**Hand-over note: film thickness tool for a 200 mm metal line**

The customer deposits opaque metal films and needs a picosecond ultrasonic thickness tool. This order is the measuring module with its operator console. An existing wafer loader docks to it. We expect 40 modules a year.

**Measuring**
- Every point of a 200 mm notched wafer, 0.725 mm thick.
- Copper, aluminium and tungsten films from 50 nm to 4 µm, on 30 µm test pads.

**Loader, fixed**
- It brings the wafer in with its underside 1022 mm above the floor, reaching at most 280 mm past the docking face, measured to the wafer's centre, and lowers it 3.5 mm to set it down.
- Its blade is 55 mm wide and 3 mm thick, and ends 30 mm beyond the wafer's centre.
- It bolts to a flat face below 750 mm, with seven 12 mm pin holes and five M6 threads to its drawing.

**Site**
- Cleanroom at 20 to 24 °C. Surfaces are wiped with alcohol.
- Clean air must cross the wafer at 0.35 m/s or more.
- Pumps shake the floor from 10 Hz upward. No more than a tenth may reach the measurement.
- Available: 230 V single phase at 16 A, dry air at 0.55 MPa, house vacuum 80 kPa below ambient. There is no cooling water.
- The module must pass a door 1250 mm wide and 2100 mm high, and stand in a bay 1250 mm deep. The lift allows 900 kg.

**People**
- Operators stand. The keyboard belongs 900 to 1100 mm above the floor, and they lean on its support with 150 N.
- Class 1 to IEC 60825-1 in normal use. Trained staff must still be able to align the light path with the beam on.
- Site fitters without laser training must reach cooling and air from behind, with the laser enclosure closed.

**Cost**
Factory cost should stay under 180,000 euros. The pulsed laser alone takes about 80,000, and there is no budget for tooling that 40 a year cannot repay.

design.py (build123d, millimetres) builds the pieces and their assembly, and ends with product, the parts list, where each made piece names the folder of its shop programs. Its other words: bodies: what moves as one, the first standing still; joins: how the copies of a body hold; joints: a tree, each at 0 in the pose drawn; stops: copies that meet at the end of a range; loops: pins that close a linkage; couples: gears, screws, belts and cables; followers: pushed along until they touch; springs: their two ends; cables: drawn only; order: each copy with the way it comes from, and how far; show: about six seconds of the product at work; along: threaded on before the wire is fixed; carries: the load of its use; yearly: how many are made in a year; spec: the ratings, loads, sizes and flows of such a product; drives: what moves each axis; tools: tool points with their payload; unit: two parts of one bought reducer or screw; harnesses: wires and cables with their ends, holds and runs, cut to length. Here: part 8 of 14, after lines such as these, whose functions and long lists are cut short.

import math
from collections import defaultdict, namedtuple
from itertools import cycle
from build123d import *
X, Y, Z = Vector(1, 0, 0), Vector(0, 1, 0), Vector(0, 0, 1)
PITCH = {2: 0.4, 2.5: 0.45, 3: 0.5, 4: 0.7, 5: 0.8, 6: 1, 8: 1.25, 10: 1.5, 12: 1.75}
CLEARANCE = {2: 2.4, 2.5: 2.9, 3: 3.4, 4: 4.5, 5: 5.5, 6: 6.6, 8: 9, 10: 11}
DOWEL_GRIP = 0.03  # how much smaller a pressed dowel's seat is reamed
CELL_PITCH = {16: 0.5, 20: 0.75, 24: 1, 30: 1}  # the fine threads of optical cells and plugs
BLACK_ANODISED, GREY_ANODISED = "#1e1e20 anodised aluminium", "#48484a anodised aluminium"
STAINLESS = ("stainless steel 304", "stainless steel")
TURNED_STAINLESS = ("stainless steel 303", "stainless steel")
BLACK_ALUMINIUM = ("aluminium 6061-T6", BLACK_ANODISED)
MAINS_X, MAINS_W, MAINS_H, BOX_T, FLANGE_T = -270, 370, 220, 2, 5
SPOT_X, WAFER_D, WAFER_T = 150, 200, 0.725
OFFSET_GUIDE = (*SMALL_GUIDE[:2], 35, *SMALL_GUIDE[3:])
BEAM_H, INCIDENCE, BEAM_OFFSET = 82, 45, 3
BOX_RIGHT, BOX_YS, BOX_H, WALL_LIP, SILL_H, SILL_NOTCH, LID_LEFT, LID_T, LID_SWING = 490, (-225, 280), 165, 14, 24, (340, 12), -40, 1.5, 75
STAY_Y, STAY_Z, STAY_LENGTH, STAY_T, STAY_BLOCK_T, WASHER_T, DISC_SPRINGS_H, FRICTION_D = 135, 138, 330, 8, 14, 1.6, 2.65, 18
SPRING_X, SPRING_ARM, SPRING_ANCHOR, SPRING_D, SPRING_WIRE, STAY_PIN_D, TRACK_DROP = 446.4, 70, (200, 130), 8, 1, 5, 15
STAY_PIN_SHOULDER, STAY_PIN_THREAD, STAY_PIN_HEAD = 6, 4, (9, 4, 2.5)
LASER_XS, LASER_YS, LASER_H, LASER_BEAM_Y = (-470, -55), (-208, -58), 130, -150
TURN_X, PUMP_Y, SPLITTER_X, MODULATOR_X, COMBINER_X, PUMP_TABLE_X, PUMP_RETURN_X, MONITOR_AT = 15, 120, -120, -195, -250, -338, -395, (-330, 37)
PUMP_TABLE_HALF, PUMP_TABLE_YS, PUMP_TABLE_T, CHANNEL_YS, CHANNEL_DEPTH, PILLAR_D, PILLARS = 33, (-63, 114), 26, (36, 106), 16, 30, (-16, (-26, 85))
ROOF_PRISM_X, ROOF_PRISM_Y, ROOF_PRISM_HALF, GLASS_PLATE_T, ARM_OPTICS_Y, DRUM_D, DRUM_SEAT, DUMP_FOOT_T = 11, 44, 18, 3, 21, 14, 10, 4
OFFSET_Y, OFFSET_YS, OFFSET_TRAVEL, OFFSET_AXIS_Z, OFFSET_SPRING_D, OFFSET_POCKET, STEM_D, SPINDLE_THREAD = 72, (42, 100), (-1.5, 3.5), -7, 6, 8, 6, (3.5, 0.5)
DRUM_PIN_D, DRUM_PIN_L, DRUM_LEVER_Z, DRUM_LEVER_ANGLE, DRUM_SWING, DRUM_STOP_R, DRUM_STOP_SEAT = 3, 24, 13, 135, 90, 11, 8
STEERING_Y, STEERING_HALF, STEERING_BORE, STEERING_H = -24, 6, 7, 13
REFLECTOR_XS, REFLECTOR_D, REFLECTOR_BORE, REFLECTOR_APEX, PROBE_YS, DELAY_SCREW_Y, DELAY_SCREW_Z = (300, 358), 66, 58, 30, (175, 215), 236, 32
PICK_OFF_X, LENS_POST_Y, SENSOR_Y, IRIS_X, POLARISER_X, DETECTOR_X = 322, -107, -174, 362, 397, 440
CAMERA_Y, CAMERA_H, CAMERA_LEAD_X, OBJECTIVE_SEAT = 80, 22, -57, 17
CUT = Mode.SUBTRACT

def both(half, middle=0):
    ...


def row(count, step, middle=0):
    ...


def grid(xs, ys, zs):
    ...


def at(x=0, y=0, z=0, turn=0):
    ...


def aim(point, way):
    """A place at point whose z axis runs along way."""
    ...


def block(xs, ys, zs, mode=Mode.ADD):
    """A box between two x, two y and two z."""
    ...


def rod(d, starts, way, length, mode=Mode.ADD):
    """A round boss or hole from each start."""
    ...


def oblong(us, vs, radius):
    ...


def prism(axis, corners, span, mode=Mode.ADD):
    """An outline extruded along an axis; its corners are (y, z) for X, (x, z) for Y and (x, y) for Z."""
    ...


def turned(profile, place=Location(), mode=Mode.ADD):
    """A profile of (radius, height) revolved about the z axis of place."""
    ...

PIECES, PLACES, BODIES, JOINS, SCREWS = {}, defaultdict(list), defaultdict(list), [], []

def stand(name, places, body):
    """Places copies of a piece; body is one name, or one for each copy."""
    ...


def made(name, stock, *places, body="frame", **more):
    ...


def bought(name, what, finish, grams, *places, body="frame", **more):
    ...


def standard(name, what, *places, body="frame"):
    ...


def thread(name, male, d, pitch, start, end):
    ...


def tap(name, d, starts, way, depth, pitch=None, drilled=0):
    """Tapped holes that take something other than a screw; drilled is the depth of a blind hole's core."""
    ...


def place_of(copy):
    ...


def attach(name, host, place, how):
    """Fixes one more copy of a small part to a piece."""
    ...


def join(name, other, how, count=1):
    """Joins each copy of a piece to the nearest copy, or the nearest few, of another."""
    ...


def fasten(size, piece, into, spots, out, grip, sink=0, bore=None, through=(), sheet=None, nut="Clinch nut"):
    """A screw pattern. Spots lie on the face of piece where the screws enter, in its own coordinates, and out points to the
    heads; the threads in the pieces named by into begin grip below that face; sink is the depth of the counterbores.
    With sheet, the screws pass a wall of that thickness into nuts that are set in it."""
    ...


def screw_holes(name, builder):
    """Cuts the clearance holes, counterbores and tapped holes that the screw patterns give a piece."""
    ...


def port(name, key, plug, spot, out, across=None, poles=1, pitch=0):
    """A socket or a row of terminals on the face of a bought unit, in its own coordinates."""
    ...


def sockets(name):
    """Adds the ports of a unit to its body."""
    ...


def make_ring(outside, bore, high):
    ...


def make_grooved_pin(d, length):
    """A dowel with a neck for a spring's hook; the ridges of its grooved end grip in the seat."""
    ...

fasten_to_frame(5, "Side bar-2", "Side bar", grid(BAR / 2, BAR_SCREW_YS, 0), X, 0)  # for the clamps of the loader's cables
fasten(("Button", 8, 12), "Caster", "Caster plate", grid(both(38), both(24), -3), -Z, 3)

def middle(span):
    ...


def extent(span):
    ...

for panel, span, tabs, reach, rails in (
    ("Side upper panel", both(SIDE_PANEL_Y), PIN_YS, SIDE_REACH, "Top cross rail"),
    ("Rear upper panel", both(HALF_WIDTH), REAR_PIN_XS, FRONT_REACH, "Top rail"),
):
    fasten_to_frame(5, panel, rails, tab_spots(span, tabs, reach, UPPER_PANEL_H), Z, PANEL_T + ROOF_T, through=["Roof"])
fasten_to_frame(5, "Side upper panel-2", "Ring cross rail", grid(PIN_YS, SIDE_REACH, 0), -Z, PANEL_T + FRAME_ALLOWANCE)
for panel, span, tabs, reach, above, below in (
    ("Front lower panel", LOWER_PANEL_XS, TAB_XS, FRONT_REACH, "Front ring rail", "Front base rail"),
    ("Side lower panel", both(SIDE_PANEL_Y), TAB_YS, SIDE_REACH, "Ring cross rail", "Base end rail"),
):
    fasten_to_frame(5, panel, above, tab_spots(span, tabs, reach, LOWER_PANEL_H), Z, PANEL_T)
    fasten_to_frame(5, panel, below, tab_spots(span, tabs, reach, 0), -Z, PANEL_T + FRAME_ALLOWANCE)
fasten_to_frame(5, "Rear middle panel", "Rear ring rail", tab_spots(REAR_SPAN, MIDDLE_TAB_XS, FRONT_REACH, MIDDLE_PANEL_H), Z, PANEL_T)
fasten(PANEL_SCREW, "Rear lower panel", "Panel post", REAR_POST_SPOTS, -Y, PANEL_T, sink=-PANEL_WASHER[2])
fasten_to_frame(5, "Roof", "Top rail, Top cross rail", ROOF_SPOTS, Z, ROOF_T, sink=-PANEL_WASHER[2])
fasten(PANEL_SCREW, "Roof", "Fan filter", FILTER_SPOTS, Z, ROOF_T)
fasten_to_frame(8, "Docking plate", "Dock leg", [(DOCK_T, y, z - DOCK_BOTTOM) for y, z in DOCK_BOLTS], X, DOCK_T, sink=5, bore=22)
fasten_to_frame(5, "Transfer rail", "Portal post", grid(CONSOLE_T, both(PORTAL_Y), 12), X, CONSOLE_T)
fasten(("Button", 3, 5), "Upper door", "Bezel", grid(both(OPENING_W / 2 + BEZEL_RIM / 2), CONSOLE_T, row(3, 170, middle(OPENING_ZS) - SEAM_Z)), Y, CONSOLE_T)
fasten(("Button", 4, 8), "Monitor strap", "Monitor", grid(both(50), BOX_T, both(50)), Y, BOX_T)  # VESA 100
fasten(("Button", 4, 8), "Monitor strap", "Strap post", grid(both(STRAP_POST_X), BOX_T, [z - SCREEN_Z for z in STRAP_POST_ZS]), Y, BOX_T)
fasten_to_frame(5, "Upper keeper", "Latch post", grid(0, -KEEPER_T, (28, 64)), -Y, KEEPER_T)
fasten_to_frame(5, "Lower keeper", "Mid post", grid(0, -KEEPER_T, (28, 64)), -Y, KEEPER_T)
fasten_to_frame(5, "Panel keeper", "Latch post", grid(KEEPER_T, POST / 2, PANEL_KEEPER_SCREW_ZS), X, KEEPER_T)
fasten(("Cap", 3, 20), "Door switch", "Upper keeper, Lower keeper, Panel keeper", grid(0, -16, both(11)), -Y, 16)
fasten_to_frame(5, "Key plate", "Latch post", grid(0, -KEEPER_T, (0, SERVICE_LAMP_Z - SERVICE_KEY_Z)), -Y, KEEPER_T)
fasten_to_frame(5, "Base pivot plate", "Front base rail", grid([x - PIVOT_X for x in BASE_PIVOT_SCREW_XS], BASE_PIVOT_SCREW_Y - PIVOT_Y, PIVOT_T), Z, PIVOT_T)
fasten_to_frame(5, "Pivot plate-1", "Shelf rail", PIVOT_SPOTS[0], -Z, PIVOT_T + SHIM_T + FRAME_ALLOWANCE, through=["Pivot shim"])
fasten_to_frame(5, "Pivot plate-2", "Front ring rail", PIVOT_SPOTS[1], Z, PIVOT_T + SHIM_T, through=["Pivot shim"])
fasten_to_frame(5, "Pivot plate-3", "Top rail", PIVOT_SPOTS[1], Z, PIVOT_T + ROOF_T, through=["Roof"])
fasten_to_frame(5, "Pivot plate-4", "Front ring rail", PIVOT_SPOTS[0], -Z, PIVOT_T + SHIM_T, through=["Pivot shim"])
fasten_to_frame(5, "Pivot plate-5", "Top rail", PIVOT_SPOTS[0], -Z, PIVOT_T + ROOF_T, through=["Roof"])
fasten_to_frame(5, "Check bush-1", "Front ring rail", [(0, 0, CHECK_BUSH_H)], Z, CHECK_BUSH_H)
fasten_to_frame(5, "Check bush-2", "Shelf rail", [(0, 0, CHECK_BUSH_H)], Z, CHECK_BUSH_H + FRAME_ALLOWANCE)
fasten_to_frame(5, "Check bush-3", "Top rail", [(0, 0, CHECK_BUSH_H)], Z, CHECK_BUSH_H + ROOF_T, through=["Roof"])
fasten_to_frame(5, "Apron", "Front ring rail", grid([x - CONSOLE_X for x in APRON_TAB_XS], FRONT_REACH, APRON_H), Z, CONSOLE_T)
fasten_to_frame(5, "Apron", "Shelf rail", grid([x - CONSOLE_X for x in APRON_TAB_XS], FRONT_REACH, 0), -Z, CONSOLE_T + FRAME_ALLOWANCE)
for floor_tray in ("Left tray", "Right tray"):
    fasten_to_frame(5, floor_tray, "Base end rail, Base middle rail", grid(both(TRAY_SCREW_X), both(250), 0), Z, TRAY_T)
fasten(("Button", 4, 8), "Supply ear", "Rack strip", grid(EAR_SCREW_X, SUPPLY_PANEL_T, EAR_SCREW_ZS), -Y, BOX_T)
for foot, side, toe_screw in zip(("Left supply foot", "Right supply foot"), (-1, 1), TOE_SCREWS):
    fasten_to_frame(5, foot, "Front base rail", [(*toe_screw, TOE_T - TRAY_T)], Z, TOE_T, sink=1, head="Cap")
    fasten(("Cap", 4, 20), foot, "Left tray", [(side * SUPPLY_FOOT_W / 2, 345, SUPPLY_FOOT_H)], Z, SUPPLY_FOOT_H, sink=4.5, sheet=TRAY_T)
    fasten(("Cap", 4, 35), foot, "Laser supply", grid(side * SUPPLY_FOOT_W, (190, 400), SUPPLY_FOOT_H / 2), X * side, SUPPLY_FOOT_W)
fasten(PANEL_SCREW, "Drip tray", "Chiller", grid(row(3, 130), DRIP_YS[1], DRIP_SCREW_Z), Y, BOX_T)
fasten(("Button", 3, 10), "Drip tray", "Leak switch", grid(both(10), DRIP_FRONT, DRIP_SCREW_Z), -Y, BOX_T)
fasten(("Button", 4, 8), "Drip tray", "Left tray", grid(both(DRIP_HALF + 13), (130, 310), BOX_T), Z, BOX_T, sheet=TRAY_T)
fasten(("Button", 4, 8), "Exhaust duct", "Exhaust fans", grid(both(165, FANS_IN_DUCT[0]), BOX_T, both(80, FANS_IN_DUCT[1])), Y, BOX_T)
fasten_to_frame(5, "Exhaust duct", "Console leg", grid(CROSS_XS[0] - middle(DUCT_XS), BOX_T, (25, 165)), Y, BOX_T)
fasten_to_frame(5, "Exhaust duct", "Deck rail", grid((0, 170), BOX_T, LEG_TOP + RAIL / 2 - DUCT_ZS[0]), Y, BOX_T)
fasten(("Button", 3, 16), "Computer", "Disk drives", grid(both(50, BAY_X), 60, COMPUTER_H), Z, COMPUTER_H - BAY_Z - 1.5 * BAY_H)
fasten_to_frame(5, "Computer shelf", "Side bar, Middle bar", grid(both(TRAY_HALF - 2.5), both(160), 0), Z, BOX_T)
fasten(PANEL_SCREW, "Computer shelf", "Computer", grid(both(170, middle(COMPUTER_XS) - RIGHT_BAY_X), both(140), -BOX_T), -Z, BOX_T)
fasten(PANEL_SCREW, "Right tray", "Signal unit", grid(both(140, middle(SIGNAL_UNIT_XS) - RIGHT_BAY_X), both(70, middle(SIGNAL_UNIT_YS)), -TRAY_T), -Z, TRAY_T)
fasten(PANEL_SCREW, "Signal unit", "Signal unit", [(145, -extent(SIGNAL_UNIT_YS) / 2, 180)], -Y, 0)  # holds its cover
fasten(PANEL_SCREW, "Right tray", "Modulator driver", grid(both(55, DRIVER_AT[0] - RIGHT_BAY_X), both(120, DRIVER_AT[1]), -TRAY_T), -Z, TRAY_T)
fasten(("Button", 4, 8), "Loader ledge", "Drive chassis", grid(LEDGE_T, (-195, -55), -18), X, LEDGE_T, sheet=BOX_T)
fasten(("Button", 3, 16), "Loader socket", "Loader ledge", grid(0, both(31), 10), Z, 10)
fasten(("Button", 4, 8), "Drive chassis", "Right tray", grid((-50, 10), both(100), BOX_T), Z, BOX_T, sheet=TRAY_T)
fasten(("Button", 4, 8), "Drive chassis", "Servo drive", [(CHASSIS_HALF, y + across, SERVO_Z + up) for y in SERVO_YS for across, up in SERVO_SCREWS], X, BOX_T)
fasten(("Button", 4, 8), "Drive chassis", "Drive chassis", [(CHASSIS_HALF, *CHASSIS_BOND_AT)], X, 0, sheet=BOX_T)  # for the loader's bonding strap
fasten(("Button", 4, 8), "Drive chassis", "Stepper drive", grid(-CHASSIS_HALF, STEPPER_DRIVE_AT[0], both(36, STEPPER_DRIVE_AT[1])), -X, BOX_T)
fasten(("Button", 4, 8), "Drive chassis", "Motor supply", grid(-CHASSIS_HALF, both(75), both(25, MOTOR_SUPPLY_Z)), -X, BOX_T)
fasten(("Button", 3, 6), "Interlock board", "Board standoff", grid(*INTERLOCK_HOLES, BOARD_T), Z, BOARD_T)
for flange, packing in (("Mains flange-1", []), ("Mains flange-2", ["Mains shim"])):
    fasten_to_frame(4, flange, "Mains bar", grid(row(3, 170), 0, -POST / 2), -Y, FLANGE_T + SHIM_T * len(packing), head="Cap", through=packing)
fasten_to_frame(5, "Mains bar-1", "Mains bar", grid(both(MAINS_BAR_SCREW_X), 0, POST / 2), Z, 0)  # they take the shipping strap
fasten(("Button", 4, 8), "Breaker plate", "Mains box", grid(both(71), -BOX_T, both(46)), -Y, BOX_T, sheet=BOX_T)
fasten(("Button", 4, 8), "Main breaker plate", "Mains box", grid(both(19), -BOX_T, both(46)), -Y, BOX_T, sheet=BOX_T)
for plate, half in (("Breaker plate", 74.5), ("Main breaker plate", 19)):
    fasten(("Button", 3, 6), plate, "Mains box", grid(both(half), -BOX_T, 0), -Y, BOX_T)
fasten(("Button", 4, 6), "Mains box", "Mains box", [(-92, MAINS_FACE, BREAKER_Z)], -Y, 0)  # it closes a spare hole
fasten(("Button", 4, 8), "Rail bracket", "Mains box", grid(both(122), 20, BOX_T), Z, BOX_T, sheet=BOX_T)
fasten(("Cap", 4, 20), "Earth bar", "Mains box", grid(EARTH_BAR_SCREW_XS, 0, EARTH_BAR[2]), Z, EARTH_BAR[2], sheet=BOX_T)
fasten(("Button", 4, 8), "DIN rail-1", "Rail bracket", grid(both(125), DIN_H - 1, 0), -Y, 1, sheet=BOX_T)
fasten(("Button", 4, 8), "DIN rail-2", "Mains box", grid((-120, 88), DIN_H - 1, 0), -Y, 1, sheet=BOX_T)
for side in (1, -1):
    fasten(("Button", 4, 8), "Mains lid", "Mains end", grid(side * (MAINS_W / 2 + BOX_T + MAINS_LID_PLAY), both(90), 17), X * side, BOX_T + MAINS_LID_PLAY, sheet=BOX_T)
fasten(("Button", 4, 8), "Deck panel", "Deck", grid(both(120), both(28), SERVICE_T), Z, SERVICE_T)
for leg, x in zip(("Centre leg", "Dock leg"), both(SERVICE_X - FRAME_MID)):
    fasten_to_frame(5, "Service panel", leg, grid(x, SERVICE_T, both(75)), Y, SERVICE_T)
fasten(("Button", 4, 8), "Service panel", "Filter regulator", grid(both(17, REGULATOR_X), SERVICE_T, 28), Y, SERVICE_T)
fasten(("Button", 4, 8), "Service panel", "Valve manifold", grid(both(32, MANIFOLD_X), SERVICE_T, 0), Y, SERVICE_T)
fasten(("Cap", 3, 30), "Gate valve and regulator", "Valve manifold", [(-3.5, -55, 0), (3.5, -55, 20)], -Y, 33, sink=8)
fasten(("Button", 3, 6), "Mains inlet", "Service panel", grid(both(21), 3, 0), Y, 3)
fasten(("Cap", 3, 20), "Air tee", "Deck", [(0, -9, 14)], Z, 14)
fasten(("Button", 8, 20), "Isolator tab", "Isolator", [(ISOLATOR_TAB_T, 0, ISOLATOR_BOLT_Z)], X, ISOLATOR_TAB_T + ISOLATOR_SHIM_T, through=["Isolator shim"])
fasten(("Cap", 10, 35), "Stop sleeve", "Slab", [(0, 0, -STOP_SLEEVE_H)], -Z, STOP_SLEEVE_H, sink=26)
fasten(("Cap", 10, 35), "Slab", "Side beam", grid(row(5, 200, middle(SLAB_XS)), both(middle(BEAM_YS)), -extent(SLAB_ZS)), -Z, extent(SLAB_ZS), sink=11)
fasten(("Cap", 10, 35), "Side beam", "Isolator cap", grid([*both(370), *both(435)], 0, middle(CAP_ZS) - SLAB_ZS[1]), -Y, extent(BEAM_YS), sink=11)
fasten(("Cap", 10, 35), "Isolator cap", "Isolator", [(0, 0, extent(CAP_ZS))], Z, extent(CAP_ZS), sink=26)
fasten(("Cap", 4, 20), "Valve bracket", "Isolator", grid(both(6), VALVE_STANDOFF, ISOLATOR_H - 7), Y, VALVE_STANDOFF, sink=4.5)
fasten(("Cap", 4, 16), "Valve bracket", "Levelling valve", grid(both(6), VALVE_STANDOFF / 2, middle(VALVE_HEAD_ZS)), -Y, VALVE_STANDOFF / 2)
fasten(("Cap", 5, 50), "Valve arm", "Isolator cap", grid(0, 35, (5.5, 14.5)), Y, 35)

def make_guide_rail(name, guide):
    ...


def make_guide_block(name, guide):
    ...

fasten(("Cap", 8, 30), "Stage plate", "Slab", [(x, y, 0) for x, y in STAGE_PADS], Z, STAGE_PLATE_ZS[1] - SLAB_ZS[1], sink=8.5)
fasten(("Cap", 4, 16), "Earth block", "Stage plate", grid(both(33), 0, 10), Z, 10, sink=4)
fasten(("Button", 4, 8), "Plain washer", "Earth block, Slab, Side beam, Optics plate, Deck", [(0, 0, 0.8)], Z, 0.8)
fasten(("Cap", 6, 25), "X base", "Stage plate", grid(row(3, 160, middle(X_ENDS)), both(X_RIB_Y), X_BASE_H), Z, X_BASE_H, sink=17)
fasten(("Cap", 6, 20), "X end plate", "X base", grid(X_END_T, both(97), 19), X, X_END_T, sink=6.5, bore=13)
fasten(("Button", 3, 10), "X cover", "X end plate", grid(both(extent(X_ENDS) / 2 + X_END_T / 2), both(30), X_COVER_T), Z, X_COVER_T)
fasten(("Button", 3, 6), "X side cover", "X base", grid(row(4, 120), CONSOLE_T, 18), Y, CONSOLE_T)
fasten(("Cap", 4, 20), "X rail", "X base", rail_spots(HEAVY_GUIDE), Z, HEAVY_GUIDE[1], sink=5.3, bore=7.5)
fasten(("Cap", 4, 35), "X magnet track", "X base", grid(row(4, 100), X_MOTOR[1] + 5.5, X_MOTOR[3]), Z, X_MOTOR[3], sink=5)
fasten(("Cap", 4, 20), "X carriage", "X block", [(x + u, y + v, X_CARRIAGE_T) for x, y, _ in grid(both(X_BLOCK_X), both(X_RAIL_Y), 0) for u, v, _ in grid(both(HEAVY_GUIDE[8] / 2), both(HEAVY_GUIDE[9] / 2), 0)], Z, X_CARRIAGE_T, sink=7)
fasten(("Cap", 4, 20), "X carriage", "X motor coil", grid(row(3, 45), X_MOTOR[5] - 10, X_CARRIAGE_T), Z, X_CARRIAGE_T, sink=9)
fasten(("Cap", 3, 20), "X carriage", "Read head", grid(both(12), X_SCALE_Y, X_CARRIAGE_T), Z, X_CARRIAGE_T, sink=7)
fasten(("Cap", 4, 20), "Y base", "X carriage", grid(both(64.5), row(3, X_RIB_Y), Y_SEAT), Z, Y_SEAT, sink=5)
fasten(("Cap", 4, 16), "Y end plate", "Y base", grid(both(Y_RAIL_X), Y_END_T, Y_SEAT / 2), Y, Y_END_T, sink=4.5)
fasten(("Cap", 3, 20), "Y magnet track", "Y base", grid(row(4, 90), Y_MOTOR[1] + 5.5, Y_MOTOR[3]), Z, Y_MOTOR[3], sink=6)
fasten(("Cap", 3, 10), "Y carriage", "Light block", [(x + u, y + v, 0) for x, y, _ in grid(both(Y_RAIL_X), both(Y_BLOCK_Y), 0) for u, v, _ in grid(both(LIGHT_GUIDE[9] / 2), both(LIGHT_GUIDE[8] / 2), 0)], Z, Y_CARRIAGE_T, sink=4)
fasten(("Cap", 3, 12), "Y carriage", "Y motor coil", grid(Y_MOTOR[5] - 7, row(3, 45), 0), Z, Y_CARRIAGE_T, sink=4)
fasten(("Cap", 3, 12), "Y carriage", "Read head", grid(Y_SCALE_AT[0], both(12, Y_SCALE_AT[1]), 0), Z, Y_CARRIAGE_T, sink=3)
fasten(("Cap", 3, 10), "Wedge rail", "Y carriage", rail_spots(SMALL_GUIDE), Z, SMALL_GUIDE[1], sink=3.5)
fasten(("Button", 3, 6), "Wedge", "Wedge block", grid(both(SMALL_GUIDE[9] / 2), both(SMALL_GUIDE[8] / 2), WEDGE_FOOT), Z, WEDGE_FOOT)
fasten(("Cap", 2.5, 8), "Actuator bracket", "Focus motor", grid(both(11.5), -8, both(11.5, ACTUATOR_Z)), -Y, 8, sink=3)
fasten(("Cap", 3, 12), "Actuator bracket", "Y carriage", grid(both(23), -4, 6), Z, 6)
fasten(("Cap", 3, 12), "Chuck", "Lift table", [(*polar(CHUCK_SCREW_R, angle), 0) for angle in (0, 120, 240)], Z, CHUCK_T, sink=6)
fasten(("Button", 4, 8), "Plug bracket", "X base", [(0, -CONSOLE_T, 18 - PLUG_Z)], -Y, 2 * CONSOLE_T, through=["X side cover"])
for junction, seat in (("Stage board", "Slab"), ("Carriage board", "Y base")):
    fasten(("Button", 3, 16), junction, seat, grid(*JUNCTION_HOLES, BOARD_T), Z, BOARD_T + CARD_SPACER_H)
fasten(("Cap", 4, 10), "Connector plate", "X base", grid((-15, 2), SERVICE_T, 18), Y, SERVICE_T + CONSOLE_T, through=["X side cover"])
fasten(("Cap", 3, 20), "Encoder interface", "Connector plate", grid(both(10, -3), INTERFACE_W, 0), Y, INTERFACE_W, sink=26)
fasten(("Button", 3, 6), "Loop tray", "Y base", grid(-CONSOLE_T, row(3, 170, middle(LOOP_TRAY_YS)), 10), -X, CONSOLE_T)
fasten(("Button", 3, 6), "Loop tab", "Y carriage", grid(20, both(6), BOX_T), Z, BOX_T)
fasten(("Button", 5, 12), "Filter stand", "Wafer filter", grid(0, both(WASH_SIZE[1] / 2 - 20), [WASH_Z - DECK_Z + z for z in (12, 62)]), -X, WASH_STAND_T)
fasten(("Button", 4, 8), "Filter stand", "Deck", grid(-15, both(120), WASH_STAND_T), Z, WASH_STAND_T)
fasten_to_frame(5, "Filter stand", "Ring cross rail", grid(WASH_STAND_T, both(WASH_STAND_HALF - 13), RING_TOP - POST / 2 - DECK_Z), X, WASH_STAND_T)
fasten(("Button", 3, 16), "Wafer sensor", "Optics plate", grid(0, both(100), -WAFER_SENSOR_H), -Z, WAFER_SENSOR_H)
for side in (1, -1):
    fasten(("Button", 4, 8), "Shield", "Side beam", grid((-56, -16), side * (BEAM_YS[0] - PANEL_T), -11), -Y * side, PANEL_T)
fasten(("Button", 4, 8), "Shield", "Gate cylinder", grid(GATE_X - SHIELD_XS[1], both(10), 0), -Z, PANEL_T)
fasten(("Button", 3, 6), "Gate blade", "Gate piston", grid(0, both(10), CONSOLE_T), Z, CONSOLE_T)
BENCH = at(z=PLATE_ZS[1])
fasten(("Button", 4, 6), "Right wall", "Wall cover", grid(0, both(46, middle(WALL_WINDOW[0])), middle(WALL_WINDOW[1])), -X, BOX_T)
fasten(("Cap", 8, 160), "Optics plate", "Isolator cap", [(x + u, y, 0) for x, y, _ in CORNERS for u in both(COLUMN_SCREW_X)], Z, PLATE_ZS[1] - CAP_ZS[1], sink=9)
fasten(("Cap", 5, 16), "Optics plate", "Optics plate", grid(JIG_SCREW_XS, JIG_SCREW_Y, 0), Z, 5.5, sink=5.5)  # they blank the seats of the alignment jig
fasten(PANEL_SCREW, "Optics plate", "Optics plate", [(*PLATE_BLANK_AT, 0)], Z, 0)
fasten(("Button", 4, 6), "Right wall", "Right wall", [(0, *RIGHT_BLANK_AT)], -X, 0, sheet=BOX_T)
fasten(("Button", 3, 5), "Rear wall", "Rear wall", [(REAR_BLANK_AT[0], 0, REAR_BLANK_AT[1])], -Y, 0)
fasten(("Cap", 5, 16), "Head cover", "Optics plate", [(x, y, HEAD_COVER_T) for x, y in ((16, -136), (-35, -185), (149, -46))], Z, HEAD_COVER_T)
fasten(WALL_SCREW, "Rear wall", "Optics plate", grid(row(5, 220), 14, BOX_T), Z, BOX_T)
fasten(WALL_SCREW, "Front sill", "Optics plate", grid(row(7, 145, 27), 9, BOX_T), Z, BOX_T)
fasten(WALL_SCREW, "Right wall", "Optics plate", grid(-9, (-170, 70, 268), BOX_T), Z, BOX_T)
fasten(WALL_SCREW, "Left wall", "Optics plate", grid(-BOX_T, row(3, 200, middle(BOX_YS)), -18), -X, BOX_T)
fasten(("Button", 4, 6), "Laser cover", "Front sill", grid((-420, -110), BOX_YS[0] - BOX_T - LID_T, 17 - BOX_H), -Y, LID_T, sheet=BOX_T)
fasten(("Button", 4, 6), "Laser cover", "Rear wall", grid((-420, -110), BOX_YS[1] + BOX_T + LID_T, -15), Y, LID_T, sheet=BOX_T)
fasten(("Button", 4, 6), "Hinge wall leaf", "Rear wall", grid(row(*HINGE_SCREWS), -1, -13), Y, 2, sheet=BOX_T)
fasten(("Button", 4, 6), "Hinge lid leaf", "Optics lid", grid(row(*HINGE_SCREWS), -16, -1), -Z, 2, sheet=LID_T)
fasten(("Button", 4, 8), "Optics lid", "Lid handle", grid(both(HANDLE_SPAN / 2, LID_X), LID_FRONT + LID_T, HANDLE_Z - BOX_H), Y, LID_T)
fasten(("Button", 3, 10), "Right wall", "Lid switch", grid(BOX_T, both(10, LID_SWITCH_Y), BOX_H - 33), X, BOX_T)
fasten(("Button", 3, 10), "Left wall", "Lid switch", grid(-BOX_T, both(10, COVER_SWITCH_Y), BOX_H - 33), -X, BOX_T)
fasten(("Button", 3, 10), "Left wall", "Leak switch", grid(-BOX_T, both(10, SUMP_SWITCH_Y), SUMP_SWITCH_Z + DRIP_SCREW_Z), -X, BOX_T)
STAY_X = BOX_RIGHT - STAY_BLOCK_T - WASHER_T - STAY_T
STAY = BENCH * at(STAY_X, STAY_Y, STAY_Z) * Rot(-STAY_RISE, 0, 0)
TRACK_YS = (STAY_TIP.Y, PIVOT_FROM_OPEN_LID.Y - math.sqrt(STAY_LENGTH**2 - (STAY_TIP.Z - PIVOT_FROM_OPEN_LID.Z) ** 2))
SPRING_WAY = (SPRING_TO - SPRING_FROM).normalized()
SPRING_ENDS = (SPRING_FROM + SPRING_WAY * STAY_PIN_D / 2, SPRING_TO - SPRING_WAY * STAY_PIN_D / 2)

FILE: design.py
def make_disc_springs():
    """Three nested discs, drawn as they are squeezed from their free height of 3.1."""
    with BuildPart() as discs:
        turned([(3.1, 0.05), (FRICTION_D / 2, 0), (FRICTION_D / 2, DISC_SPRINGS_H - 0.05), (3.1, DISC_SPRINGS_H)])
    return discs.part


def make_stay_pin():
    """A shoulder screw, whose head stands behind the track and keeps the stay in the slot; the origin lies on the arm."""
    (across, high, key), shank, shoulder = STAY_PIN_HEAD, STAY_PIN_THREAD / 2, STAY_PIN_D / 2
    top = STAY_PIN_SHOULDER + high
    with BuildPart() as pin:
        turned([(0, -STAY_T), (shank - 0.5, -STAY_T), (shank, 0.5 - STAY_T), (shank, 0), (shoulder, 0), (shoulder, STAY_PIN_SHOULDER), (across / 2, STAY_PIN_SHOULDER),
                (across / 2, top - 0.4), (across / 2 - 0.4, top), (0, top)])
        with BuildSketch(Plane.XY.offset(top)):
            RegularPolygon(key / 2, 6, major_radius=False)
        extrude(amount=-high / 2, mode=CUT)
    return pin.part


def make_spring_pin():
    return make_grooved_pin(STAY_PIN_D, 30)


def make_anchor_pin():
    return make_grooved_pin(STAY_PIN_D, 45)


def make_stay_spring():
    return make_ring(SPRING_D, SPRING_D - 2 * SPRING_WIRE, (SPRING_ENDS[1] - SPRING_ENDS[0]).length)


TRACK_X = STAY_X - 1.4
made("Stay block", BLACK_ALUMINIUM, BENCH * at(BOX_RIGHT, STAY_Y, STAY_Z))
made("Stay arm", BLACK_ALUMINIUM, STAY, body="stay")
made("Stay track", STAINLESS, BENCH * at(TRACK_X, middle(TRACK_YS), BOX_H), body="lid")
bought("Friction washer", "friction washer 18 x 6.4 x 1.6, melamine laminate", "white plastic", 0.5, *[BENCH * aim((x, STAY_Y, STAY_Z), -X) for x in (STAY_X + STAY_T + WASHER_T, STAY_X)],
       material="melamine")
bought("Pressure washer", "large washer ISO 7093 M6, stainless", "stainless steel", 2.8, place_of("Friction washer-2") * at(z=WASHER_T))
bought("Disc springs", "three nested disc springs DIN 2093 18 x 6.2 x 0.8, 2650 N", "stainless steel", 4.2, place_of("Pressure washer-1") * at(z=WASHER_T))
bought("Stay pin", "shoulder screw 5 x 6, M4 x 8, stainless", "stainless steel", 3.5, STAY * aim((0, -STAY_LENGTH, 0), -X), body="stay")
bought("Spring pin", "spring anchor pin with neck, DIN 1469 5 x 30", "steel", 4.5, STAY * aim((STAY_T - 1, -SPRING_ARM, 0), -X), body="stay")
bought("Anchor pin", "spring anchor pin with neck, DIN 1469 5 x 45", "steel", 6.8, BENCH * aim((BOX_RIGHT - 1.6, *SPRING_ANCHOR), -X))
made("Stay spring", STAINLESS, aim(SPRING_ENDS[0], SPRING_WAY))
thread("Stay pin", True, STAY_PIN_THREAD, PITCH[STAY_PIN_THREAD], (0, 0, 0), (0, 0, -STAY_T))
join("Stay pin", "Stay arm", "glue")  # thread locker
join("Spring pin", "Stay arm", "press")
join("Anchor pin", "Stay block", "press")
fasten(("Cap", 6, 25), "Disc springs", "Stay block", [(0, 0, DISC_SPRINGS_H)], Z, STAY_T + 3 * WASHER_T + DISC_SPRINGS_H)
join(SCREWS[-1].copy, "Stay block", "glue")  # thread locker
fasten(("Cap", 4, 10), "Right wall", "Stay block", grid(BOX_T, (STAY_Y - 13, STAY_Y + 45), STAY_Z - 10), X, BOX_T)
fasten(("Button", 3, 5), "Optics lid", "Stay track", grid(TRACK_X - 14, both(70, round(middle(TRACK_YS))), LID_T), Z, LID_T)


# ======================================================================== Laser, modulator and beam steering

FOOT_T, POST_SCREW = 8, ("Cap", 5, 16)
HOLDER_YS, MOUNT_YS, ADJUSTER_PITCH, PULL_SPRING_H, MIRROR_D, CUBE = (4, 14), (17, 27), 16, 12, 12.7, 10
BALL_AT, PULL_AT = (-ADJUSTER_PITCH / 2, -ADJUSTER_PITCH / 2), (-2, -2)
ADJUSTERS = [(ADJUSTER_PITCH / 2, -ADJUSTER_PITCH / 2), (-ADJUSTER_PITCH / 2, ADJUSTER_PITCH / 2)]
PULL_SPRING_D, PULL_SPRING_WIRE = 5, 0.6
ADJUSTER_BUSH_D, ADJUSTER_PAD_D, ADJUSTER_PAD_T, GLUE_GAP = 6, 5, 1.5, 0.05
EXPANDER_LENGTH, BEAM_HOLE = 30, 6
THUMB_WAYS, THUMB_Y = (Z - X, Z + X), 6
SHUTTER_X, SHUTTER_ARM, SHUTTER_SWING, SHUTTER_SNOUT = LASER_XS[1] + 25, 25, 45, 29


def make_laser_head():
    half_x, half_y = extent(LASER_XS) / 2, extent(LASER_YS) / 2
    with BuildPart() as laser:
        block(both(half_x), both(half_y), (0, 12))
        prism("X", [(15 - half_y, 0), (half_y - 15, 0), (half_y - 15, LASER_H, 8), (15 - half_y, LASER_H, 8)], both(half_x))
        rod(12, (half_x, LASER_BEAM_Y - middle(LASER_YS), BEAM_H), -X, 5, CUT)
        sockets("Laser head")
        screw_holes("Laser head", laser)
    return laser.part


def make_shutter_solenoid():
    with BuildPart() as solenoid:
        block((-20, 0), both(14), (0, BEAM_H - SHUTTER_ARM))
        rod(28, (0, 0, BEAM_H - SHUTTER_ARM), -X, 20)
        block((-20, 0), both(28), (0, FOOT_T))
        prism("X", oblong((-34, 15), (BEAM_H - SHUTTER_ARM - 16, BEAM_H + 11), 3), (-2, 7))  # the blade's housing
        rod(11.5, (0, 0, BEAM_H), -X, SHUTTER_SNOUT)  # its tube reaches into the laser's mouth
        rod(4.1, (0, 0, BEAM_H - SHUTTER_ARM), -X, 16, CUT)
        block((0.5, 4.5), (-32, 10), (BEAM_H - SHUTTER_ARM - 8, BEAM_H + 9), CUT)
        rod(BEAM_HOLE, (7, 0, BEAM_H), -X, SHUTTER_SNOUT + 7, CUT)
        sockets("Shutter solenoid")
        screw_holes("Shutter solenoid", solenoid)
    return solenoid.part


def make_shutter_blade():
    with BuildPart() as blade:
        rod(4, (-15, 0, 0), X, 18)
        prism("X", [(-4, -5, 2), (4, -5, 2), (8, SHUTTER_ARM + 7, 4), (-8, SHUTTER_ARM + 7, 4)], (2, 3))
    return blade.part


def make_modulator():
    with BuildPart() as modulator:
        rod(44, (-50, 0, 0), X, 100)
        block(both(35), both(32), (-26, -18))
        rod(BEAM_HOLE, (-50, 0, 0), X, 100, CUT)
        sockets("Modulator")
        screw_holes("Modulator", modulator)
    return modulator.part


def make_modulator_riser():
    with BuildPart() as riser:
        block(both(35), both(32), (0, BEAM_H - 26))
        block(both(50), both(32), (0, FOOT_T))
        screw_holes("Modulator riser", riser)
    return riser.part


def make_mirror_post():
    """The origin lies on the plate under the middle of the mirror, which faces -y."""
    with BuildPart() as post:
        prism("X", [(-18, 0), (MOUNT_YS[1], 0), (MOUNT_YS[1], BEAM_H + 13), (MOUNT_YS[0], BEAM_H + 13), (MOUNT_YS[0], FOOT_T, 5), (-18, FOOT_T)], both(13))
        rod(ADJUSTER_BUSH_D + GLUE_GAP, [(x, MOUNT_YS[0], BEAM_H + z) for x, z in ADJUSTERS], Y, extent(MOUNT_YS), CUT)
        rod(3.4, (PULL_AT[0], MOUNT_YS[0], BEAM_H + PULL_AT[1]), Y, extent(MOUNT_YS), CUT)
        rod(2.65, (BALL_AT[0], MOUNT_YS[0], BEAM_H + BALL_AT[1]), Y, 2, CUT)
        screw_holes("Mirror post", post)
    return post.part


def make_mirror_holder():
    with BuildPart() as holder:
        block(both(13), HOLDER_YS, both(13))
        rod(MIRROR_D + 0.1, (0, HOLDER_YS[0], 0), Y, 2, CUT)
        rod(2.65, (BALL_AT[0], HOLDER_YS[1], BALL_AT[1]), -Y, 2, CUT)
        rod(ADJUSTER_PAD_D + GLUE_GAP, [(x, HOLDER_YS[1], z) for x, z in ADJUSTERS], -Y, ADJUSTER_PAD_T, CUT)
        screw_holes("Mirror holder", holder)
    return holder.part


def make_disc(d, high):
    with BuildPart() as disc:
        rod(d, (0, 0, 0), Z, high)
    return disc.part


def make_mirror():
    return make_disc(MIRROR_D, 6)


def make_mount_ball():
    with BuildPart() as ball:
        Sphere(2)
    return ball.part


def make_adjuster():
    with BuildPart() as adjuster:
        turned([(0, 0), (1, 0), (2, 1), (2, 19), (4, 19), (4, 26), (0, 26)])
    return adjuster.part


def make_adjuster_bush():
    return make_ring(ADJUSTER_BUSH_D, 4, extent(MOUNT_YS))


def make_adjuster_pad():
    return make_disc(ADJUSTER_PAD_D, ADJUSTER_PAD_T)


def make_pull_spring():
    return make_ring(PULL_SPRING_D, PULL_SPRING_D - 2 * PULL_SPRING_WIRE, PULL_SPRING_H)


def make_prism_post():
    with BuildPart() as post:
        prism("Y", [(-22, 0), (22, 0), (22, FOOT_T), (9, FOOT_T, 3), (9, BEAM_H - CUBE / 2), (-9, BEAM_H - CUBE / 2), (-9, FOOT_T, 3), (-22, FOOT_T)], both(10))
        screw_holes("Prism post", post)
    return post.part


def make_splitter_cube():
    with BuildPart() as cube:
        Box(CUBE, CUBE, CUBE)
    return cube.part


make_sampling_cube = make_polarising_cube = make_splitter_cube


def make_edge_prism():
    """Its mirror face looks toward +x and -y; the other beam passes its edge."""
    with BuildPart() as edge:
        prism("Z", [(2, 2), (2 - CUBE, 2), (2 - CUBE, 2 - CUBE)], both(CUBE / 2))
    return edge.part


def make_optic_post(name, width, thick, bore):
    """An upright with a tapped bore on the beam, which runs along y."""
    half, cut = width / 2, width / 4
    side = [(half + 13, 0), (half + 13, FOOT_T), (half, FOOT_T, 2), (half, BEAM_H + half - cut), (half - cut, BEAM_H + half)]
    with BuildPart() as post:
        prism("Y", side + [(-c[0], *c[1:]) for c in side[::-1]], (0, thick))
        tap(name, bore, (0, 0, BEAM_H), Y, thick)
        for way in THUMB_WAYS:
            tap(name, 3, (0, THUMB_Y, BEAM_H), way, width)  # for the thumb screws that lock the cell
        for way in (X, -X):
            rod(2.5, Vector(0, thick / 2, BEAM_H - half) - way * half, way, 5, CUT)
        screw_holes(name, post)
    return post.part


def make_ring_post():
    return make_optic_post("Ring post", 36, 12, 16)


def make_lens_post():
    return make_optic_post("Lens post", 46, 15, 30)


def make_thumb_screw():
    with BuildPart() as screw:
        turned([(0, 0), (1, 0), (1.5, 0.5), (1.5, 20), (4.5, 20), (4.5, 24), (0, 24)])
    return screw.part


def make_cell(outside, proud, thread_d, aperture):
    with BuildPart() as cell:
        turned([(0, -8), (aperture / 2, -8), (aperture / 2, -10), (thread_d / 2, -10), (thread_d / 2, 0), (outside / 2, 0), (outside / 2, proud / 2),
                (outside / 2 - 4, proud / 2), (outside / 2 - 4, proud), (aperture / 2, proud), (aperture / 2, proud - 4), (0, proud - 4)])
    return cell.part


def make_small_cell():
    return make_cell(26, 12, 16, 10)


def make_beam_expander():
    with BuildPart() as expander:
        turned([(0, -8), (5, -8), (5, -10), (8, -10), (8, 0), (12, 0), (12, EXPANDER_LENGTH), (0, EXPANDER_LENGTH)])
        tap("Beam expander", 16, (0, 0, EXPANDER_LENGTH), -Z, 11)  # for the band filter
    return expander.part


def make_lens_cell():
    return make_cell(40, 16, 30, 24)


def on_beam(x, y, turn=0):
    return BENCH * at(x, y, BEAM_H, turn)


# The expander widens the laser's beam from 1.3 to 4 mm, which the f 45 lens brings to a spot of 7 x 10 micrometres at half height on the wafer.
# The first sampling cube splits it. The pump goes on through the modulator and over the pump table, the probe out to the delay line and back.
# Both enter the left periscope side by side, meet on the wafer, and leave by the right one for the detector and the position sensor.
# With the glass and the crystal in the pump's way, the two paths are equal about 5 mm from the near end of the delay stroke; the rest of it gives 2 ns.
# Each mirror as (x, y, the way it faces in degrees from +x)
MIRRORS = [(TURN_X, LASER_BEAM_Y, 135), (TURN_X, PUMP_Y, 225), (PUMP_RETURN_X, PUMP_Y, 315), (PUMP_RETURN_X, BEAM_OFFSET, 45), (SPLITTER_X, PROBE_YS[0], 315), (COMBINER_X, PROBE_YS[1], 315)]
MOUNTS = [on_beam(x, y, facing + 90) for x, y, facing in MIRRORS]
SAMPLERS = [(SPLITTER_X, PUMP_Y), (PUMP_RETURN_X, MONITOR_AT[1])]  # for the probe and for the beam monitor
CELLS = {
    "Beam expander": ("beam expander 3x for 800 nm", (TURN_X, -76, 0)),
    "Wave plate": ("half-wave plate 800 nm", (COMBINER_X, 60, 0)),
    "Iris": ("iris diaphragm", (IRIS_X, BEAM_OFFSET, -90)),
    "Polariser": ("polariser 800 nm", (POLARISER_X, BEAM_OFFSET, -90)),
}
make_band_filter = make_wave_plate = make_iris = make_polariser = make_small_cell
SHUTTER_UNIT = "enclosed laser safety shutter with rotary solenoid, return spring, absorbing blade and position contact, 24 V 4 W"
bought("Laser head", "sealed titanium-sapphire laser head, 800 nm, 80 MHz, water cooled, 150 W", "#55565e paint", 17000, BENCH * at(middle(LASER_XS), middle(LASER_YS)))
port("Laser head", "umbilical", "M23 6", (-187.5, extent(LASER_YS) / 2 - 15, 68), Y)
port("Laser head", "flow", "fitting", (-185, extent(LASER_YS) / 2 - 15, 28), Y)
port("Laser head", "return", "fitting", (-170, extent(LASER_YS) / 2 - 15, 28), Y)
bought("Shutter solenoid", SHUTTER_UNIT, BLACK_ANODISED, 170, BENCH * at(SHUTTER_X, LASER_BEAM_Y))
bought("Shutter blade", SHUTTER_UNIT, "blackened steel", 5, on_beam(SHUTTER_X, LASER_BEAM_Y) * at(z=-SHUTTER_ARM), body="shutter")
bought("Modulator", "electro-optic modulator, 6 mm aperture, 5 MHz", "aluminium", 450, on_beam(MODULATOR_X, PUMP_Y))
port("Modulator", "drive", "SMA", (15, -21.5, 0), -Y)
port("Shutter solenoid", "lead", "lead", (-10, -14, 25), -Y)
made("Modulator riser", BLACK_ALUMINIUM, BENCH * at(MODULATOR_X, PUMP_Y))
made("Mirror post", BLACK_ALUMINIUM, *[p * at(z=-BEAM_H) for p in MOUNTS])
made("Mirror holder", BLACK_ALUMINIUM, *MOUNTS)
bought("Mirror", "dielectric mirror 12.7 x 6", "chrome", 2, *[p * aim((0, 0, 0), Y) for p in MOUNTS], material="glass")
standard("Mount ball", "BALL 4", *[p * at(BALL_AT[0], (HOLDER_YS[1] + MOUNT_YS[0]) / 2, BALL_AT[1]) for p in MOUNTS])
bought("Adjuster", "fine adjusting screw M4 x 0.25 with ball tip and knob", "stainless steel", 4, *[p * aim((x, HOLDER_YS[1], z), Y) for p in MOUNTS for x, z in ADJUSTERS])
bought("Adjuster bush", "phosphor bronze bush 6 x 10, matched to a fine screw M4 x 0.25", "brass", 1.4, *[p * aim((x, MOUNT_YS[0], z), Y) for p in MOUNTS for x, z in ADJUSTERS], material="phosphor bronze")
bought("Adjuster pad", "polished sapphire pad 5 x 1.5", "clear", 0.12, *[p * aim((x, HOLDER_YS[1] - ADJUSTER_PAD_T, z), Y) for p in MOUNTS for x, z in ADJUSTERS])
made("Pull spring", STAINLESS, *[p * aim((PULL_AT[0], MOUNT_YS[1], PULL_AT[1]), Y) for p in MOUNTS])
made("Prism post", BLACK_ALUMINIUM, *[BENCH * at(x, y) for x, y in (*SAMPLERS, (COMBINER_X + 3, -6))])
bought("Sampling cube", "beam splitter cube 10, 90:10", "clear", 3, *[on_beam(x, y) for x, y in SAMPLERS], material="glass")
bought("Edge prism", "knife-edge prism mirror 10", "chrome", 1.3, on_beam(COMBINER_X, -BEAM_OFFSET, 90), material="glass")
made("Ring post", ("aluminium 6061-T6", "#3a2826 anodised aluminium"), *[BENCH * at(x, y, 0, turn) for _, (x, y, turn) in CELLS.values()], BENCH * at(*MONITOR_AT, 0, 90))
for cell_name, (optic, where) in CELLS.items():
    bought(cell_name, f"{optic} in a cell M16 x 0.5", BLACK_ANODISED, 15, on_beam(*where) * Rot(90, 0, 0))
    thread(cell_name, True, 16, CELL_PITCH[16], (0, 0, 0), (0, 0, -10))
bought("Band filter", "band-pass filter 800 nm in a cell M16 x 0.5", BLACK_ANODISED, 15, place_of("Beam expander-1") * at(z=EXPANDER_LENGTH))
thread("Band filter", True, 16, CELL_PITCH[16], (0, 0, 0), (0, 0, -10))
thread("Adjuster", True, 4, 0.25, (0, 0, 19), (0, 0, 1))
thread("Adjuster bush", False, 4, 0.25, (0, 0, 0), (0, 0, extent(MOUNT_YS)))
join("Adjuster bush", "Mirror post", "glue")
join("Adjuster pad", "Mirror holder", "glue")
join("Mirror", "Mirror holder", "glue")
join("Sampling cube", "Prism post", "glue")
join("Edge prism", "Prism post", "glue")
fasten(("Cap", 6, 25), "Laser head", "Optics plate", grid(both(140), both(extent(LASER_YS) / 2 - 7.5), 12), Z, 12)
fasten(POST_SCREW, "Shutter solenoid", "Optics plate", grid(-10, both(21), FOOT_T), Z, FOOT_T)
fasten(POST_SCREW, "Modulator riser", "Optics plate", grid(both(42.5), 0, FOOT_T), Z, FOOT_T)
fasten(("Cap", 4, 16), "Modulator", "Modulator riser", grid(both(25), both(27), -18), Z, 8)
fasten(POST_SCREW, "Mirror post", "Optics plate", [(0, -9, FOOT_T)], Z, FOOT_T)
fasten(("Cap", 3, 30), "Pull spring", "Mirror holder", [(0, 0, PULL_SPRING_H)], Z, PULL_SPRING_H + MOUNT_YS[1] - HOLDER_YS[1])
fasten(POST_SCREW, "Prism post", "Optics plate", grid(both(16.5), 0, FOOT_T), Z, FOOT_T)
fasten(POST_SCREW, "Ring post", "Optics plate", grid(both(25), 6, FOOT_T), Z, FOOT_T)


# ======================================================================== Two-path pump assembly

# The polarising cube sends the modulated pump along two arms, which meet again in the splitter cube. The micrometer lengthens one of them:
# 0.15 mm is 1 ps, and its travel gives -10 to 23 ps. With the drum turned across that arm, the pump is simply chopped.
# Two glass wedges in the other arm are turned and locked to lay its beam parallel: 6 mrad in all, 0.05 mrad a degree. Their glass makes up for the wave plate's.
GLASS_SHIFT = GLASS_PLATE_T / math.sqrt(2)  # where the beams meet the faces of the double mirror
ARM_X = 2 * ROOF_PRISM_X + GLASS_SHIFT
DRUM_X, DRUM_END_PLAY, OFFSET_CARRIAGE_T = round(ARM_X), 0.1, CHANNEL_DEPTH - OFFSET_GUIDE[7]
OFFSET_RAIL_Y, STEM_LENGTH = OFFSET_Y + middle(OFFSET_TRAVEL), PUMP_TABLE_YS[1] - CHANNEL_YS[1]
OFFSET_SPRING_YS = (CHANNEL_YS[0], OFFSET_YS[0] + OFFSET_POCKET)
DRUM_STOPS = [at(DRUM_X, ARM_OPTICS_Y, 0, DRUM_LEVER_ANGLE + swing) * at(DRUM_STOP_R, side * DRUM_PIN_D) for swing, side in ((0, -1), (DRUM_SWING, 1))]
DRUM_LEVER = at(z=DRUM_LEVER_Z, turn=DRUM_LEVER_ANGLE) * aim((-DRUM_D / 2, 0, 0), X)


def make_pump_table():
    """The origin lies in its top, under the double mirror."""
    with BuildPart() as table:
        prism("Z", oblong(both(PUMP_TABLE_HALF), PUMP_TABLE_YS, 3), (-PUMP_TABLE_T, 0))
        block(both(PUMP_TABLE_HALF), CHANNEL_YS, (-CHANNEL_DEPTH, 0), CUT)
        rod(DRUM_SEAT, (DRUM_X, ARM_OPTICS_Y, 0), -Z, PUMP_TABLE_T, CUT)
        rod(STEM_D, (ROOF_PRISM_X, CHANNEL_YS[1], OFFSET_AXIS_Z), Y, STEM_LENGTH, CUT)
        tap("Pump table", 3, (ROOF_PRISM_X, CHANNEL_YS[1] + STEM_LENGTH / 2, 0), -Z, -OFFSET_AXIS_Z)  # locks the micrometer's stem
        rod(DRUM_PIN_D - DOWEL_GRIP, [stop.position for stop in DRUM_STOPS], -Z, DRUM_STOP_SEAT + 1, CUT)
        screw_holes("Pump table", table)
    return table.part


def make_table_pillar():
    return make_ring(PILLAR_D, CLEARANCE[6], BEAM_H - CUBE / 2 - PUMP_TABLE_T)


def make_offset_rail():
    return make_guide_rail("Offset rail", OFFSET_GUIDE)


def make_offset_block():
    return make_guide_block("Offset block", OFFSET_GUIDE)


def make_offset_carriage():
    """Its two legs stop against the ends of the rail; the origin lies in its top, over the guide block."""
    front, back = (y - OFFSET_Y for y in OFFSET_YS)
    with BuildPart() as carriage:
        block(both(ROOF_PRISM_HALF), (front, back), (2 * OFFSET_AXIS_Z, 0))
        block(both(ROOF_PRISM_HALF), both((OFFSET_GUIDE[2] + extent(OFFSET_TRAVEL)) / 2), (2 * OFFSET_AXIS_Z, -OFFSET_CARRIAGE_T), CUT)
        rod(OFFSET_SPRING_D + 0.5, (0, front, OFFSET_AXIS_Z), Y, OFFSET_POCKET, CUT)
        screw_holes("Offset carriage", carriage)
    return carriage.part


def make_offset_spring():
    return make_ring(OFFSET_SPRING_D, OFFSET_SPRING_D - 2 * PULL_SPRING_WIRE, extent(OFFSET_SPRING_YS))


def make_micrometer_sleeve():
    """The origin lies on the shoulder of its stem."""
    with BuildPart() as sleeve:
        turned([(0, -STEM_LENGTH), (STEM_D / 2 - 0.01, -STEM_LENGTH), (STEM_D / 2 - 0.01, 0), (3.5, 0), (3.5, 12), (0, 12)])
        rod(SPINDLE_THREAD[0] + 0.05, (0, 0, 4), -Z, STEM_LENGTH + 4, CUT)
        tap("Micrometer sleeve", SPINDLE_THREAD[0], (0, 0, 12), -Z, 8, SPINDLE_THREAD[1])
        with Locations(*grid(3.5, 0, row(6, 1, 4))):
            Box(0.4, 2, 0.15, mode=CUT)
    return sleeve.part


def make_micrometer_spindle():
    tip, radius = OFFSET_YS[1] - PUMP_TABLE_YS[1], SPINDLE_THREAD[0] / 2
    with BuildPart() as spindle:
        turned([(0, tip), (radius - 0.3, tip), (radius, tip + 0.3), (radius, 14.5), (3.6, 14.5), (3.6, 3), (4.3, 3), (4.3, 8), (4.7, 9), (4.7, 22), (0, 22)])
        with Locations((0, 0, 4)), PolarLocations(4.3, 25):
            Box(0.3, 0.15, 2, mode=CUT)
    return spindle.part


def make_shutter_drum():
    """A quarter turn of its lever, from one stop pin to the other, shuts its cross hole."""
    foot, spigot = DRUM_END_PLAY - PUMP_TABLE_T, DRUM_SEAT / 2 - 0.025
    with BuildPart() as drum:
        turned([(0, foot), (spigot - 0.5, foot), (spigot, foot + 0.5), (spigot, 0), (DRUM_D / 2, 0), (DRUM_D / 2, 27), (DRUM_D / 2 - 1, 28), (0, 28)])
        rod(BEAM_HOLE, (0, -DRUM_D / 2, CUBE / 2), Y, DRUM_D, CUT)
        rod(DRUM_PIN_D - DOWEL_GRIP, DRUM_LEVER.position, DRUM_LEVER.z_axis.direction, DRUM_D, CUT)
        screw_holes("Shutter drum", drum)
    return drum.part


def make_drum_washer():
    return make_ring(12, 6.4, WASHER_T)


def make_steering_holder():
    with BuildPart() as holder:
        prism("Y", [(-7, 0), (16, 0), (16, DUMP_FOOT_T), (7, DUMP_FOOT_T), (7, STEERING_H), (-7, STEERING_H)], both(STEERING_HALF))
        rod(STEERING_BORE, (0, -STEERING_HALF, CUBE / 2), Y, 2 * STEERING_HALF, CUT)
        tap("Steering holder", 3, grid(0, both(STEERING_HALF / 2), STEERING_H), -Z, STEERING_H - CUBE / 2)
        screw_holes("Steering holder", holder)
    return holder.part


def make_steering_wedge():
    spigot, end = STEERING_BORE / 2 - 0.02, 0.5 - STEERING_HALF
    with BuildPart() as cell:
        turned([(0, 0), (2.75, 0), (2.75, end), (spigot, end), (spigot, 0), (4.5, 0), (4.5, 4), (2.75, 4), (2.75, GLASS_PLATE_T / 2), (0, GLASS_PLATE_T / 2)])
    return cell.part


def make_beam_dump():
    """The splitter cube's second beam is lost in its deep black hole."""
    with BuildPart() as dump:
        prism("Y", [(-6, 0), (15, 0), (15, DUMP_FOOT_T), (6, DUMP_FOOT_T), (6, CUBE), (-6, CUBE)], both(12))
        rod(BEAM_HOLE, (0, -12, CUBE / 2), Y, 20, CUT)
        screw_holes("Beam dump", dump)
    return dump.part


def make_roof_prism():
    with BuildPart() as roof:
        prism("Z", [(-ROOF_PRISM_HALF, 0), (ROOF_PRISM_HALF, 0), (0, ROOF_PRISM_HALF)], (0, CUBE))
    return roof.part


def make_glass_plate(width):
    with BuildPart() as plate:
        block(both(width / 2), both(GLASS_PLATE_T / 2), (0, CUBE))
    return plate.part


PUMP_TABLE = on_beam(PUMP_TABLE_X, PUMP_Y) * at(z=-CUBE / 2)
MICROMETER = PUMP_TABLE * Location(Plane((ROOF_PRISM_X, PUMP_TABLE_YS[1], OFFSET_AXIS_Z), Z, Y))
OFFSET_SPRING_ENDS = [(PUMP_TABLE * at(ROOF_PRISM_X, y, OFFSET_AXIS_Z)).position for y in OFFSET_SPRING_YS]
OFFSET_GUIDE_UNIT, MICROMETER_UNIT = "miniature profile guide 9 x 35, rail tapped from below, with preloaded block", "micrometer head 0 to 5 mm, plain stem 6"
made("Pump table", BLACK_ALUMINIUM, PUMP_TABLE)
made("Table pillar", TURNED_STAINLESS, *[BENCH * at(PUMP_TABLE_X + x, PUMP_Y + y) for x, y, _ in grid(*PILLARS, 0)])
bought("Offset rail", OFFSET_GUIDE_UNIT, "steel", 13, PUMP_TABLE * at(ROOF_PRISM_X, OFFSET_RAIL_Y, -CHANNEL_DEPTH, 90))
bought("Offset block", OFFSET_GUIDE_UNIT, "steel", 16, PUMP_TABLE * at(ROOF_PRISM_X, OFFSET_Y, -CHANNEL_DEPTH, 90), body="offset carriage")
made("Offset carriage", TURNED_STAINLESS, PUMP_TABLE * at(ROOF_PRISM_X, OFFSET_Y), body="offset carriage")
made("Offset spring", STAINLESS, aim(OFFSET_SPRING_ENDS[0], Y))
bought("Micrometer sleeve", MICROMETER_UNIT, "chrome", 4, MICROMETER)
bought("Micrometer spindle", MICROMETER_UNIT, "chrome", 8, MICROMETER, body="micrometer")
standard("Set screw", "ISO4026 M3x4", PUMP_TABLE * at(ROOF_PRISM_X, CHANNEL_YS[1] + STEM_LENGTH / 2))  # it holds the micrometer's stem
made("Shutter drum", TURNED_STAINLESS, PUMP_TABLE * at(DRUM_X, ARM_OPTICS_Y), body="drum")
standard("Drum washer", "NYLON M6", PUMP_TABLE * aim((DRUM_X, ARM_OPTICS_Y, -PUMP_TABLE_T), -Z), body="drum")
attach("Small dowel", "Shutter drum-1", place_of("Shutter drum-1") * DRUM_LEVER, "press")  # the drum's lever
for stop in DRUM_STOPS:
    attach("Small dowel", "Pump table-1", PUMP_TABLE * stop * at(z=-DRUM_STOP_SEAT), "press")

STEERING = PUMP_TABLE * at(round(GLASS_SHIFT), STEERING_Y)
made("Steering holder", BLACK_ALUMINIUM, STEERING)
bought("Steering wedge", "wedge prism 3 mrad, 1.5 thick, in a knurled cell 7", BLACK_ANODISED, 0.7, *[STEERING * aim((0, side * STEERING_HALF, CUBE / 2), Y * side) for side in (-1, 1)])
stand("Set screw", [STEERING * at(0, y, (CUBE + STEERING_BORE) / 2 - 0.02 + 4) for y in both(STEERING_HALF / 2)], "frame")  # they lock the steering wedges
fasten(("Cap", 3, 10), "Steering holder", "Pump table", grid(11.5, both(STEERING_HALF / 2), DUMP_FOOT_T), Z, DUMP_FOOT_T)
made("Beam dump", BLACK_ALUMINIUM, PUMP_TABLE * at(-DRUM_X, ARM_OPTICS_Y))
bought("Polarising cube", "polarising beam splitter cube 10", "clear", 3, on_beam(PUMP_TABLE_X + ARM_X, PUMP_Y), material="glass")
bought("Splitter cube", "beam splitter cube 10, 50:50", "clear", 3, on_beam(PUMP_TABLE_X - ARM_X, PUMP_Y), on_beam(SPOT_X, CAMERA_Y), material="glass")
bought("Roof prism", "right-angle prism, hypotenuse 36, 10 high", "clear", 8, *[PUMP_TABLE * at(turn=turn) * at(ROOF_PRISM_X, ROOF_PRISM_Y) for turn in (180, 0)],
       body=["frame", "offset carriage"], material="glass")
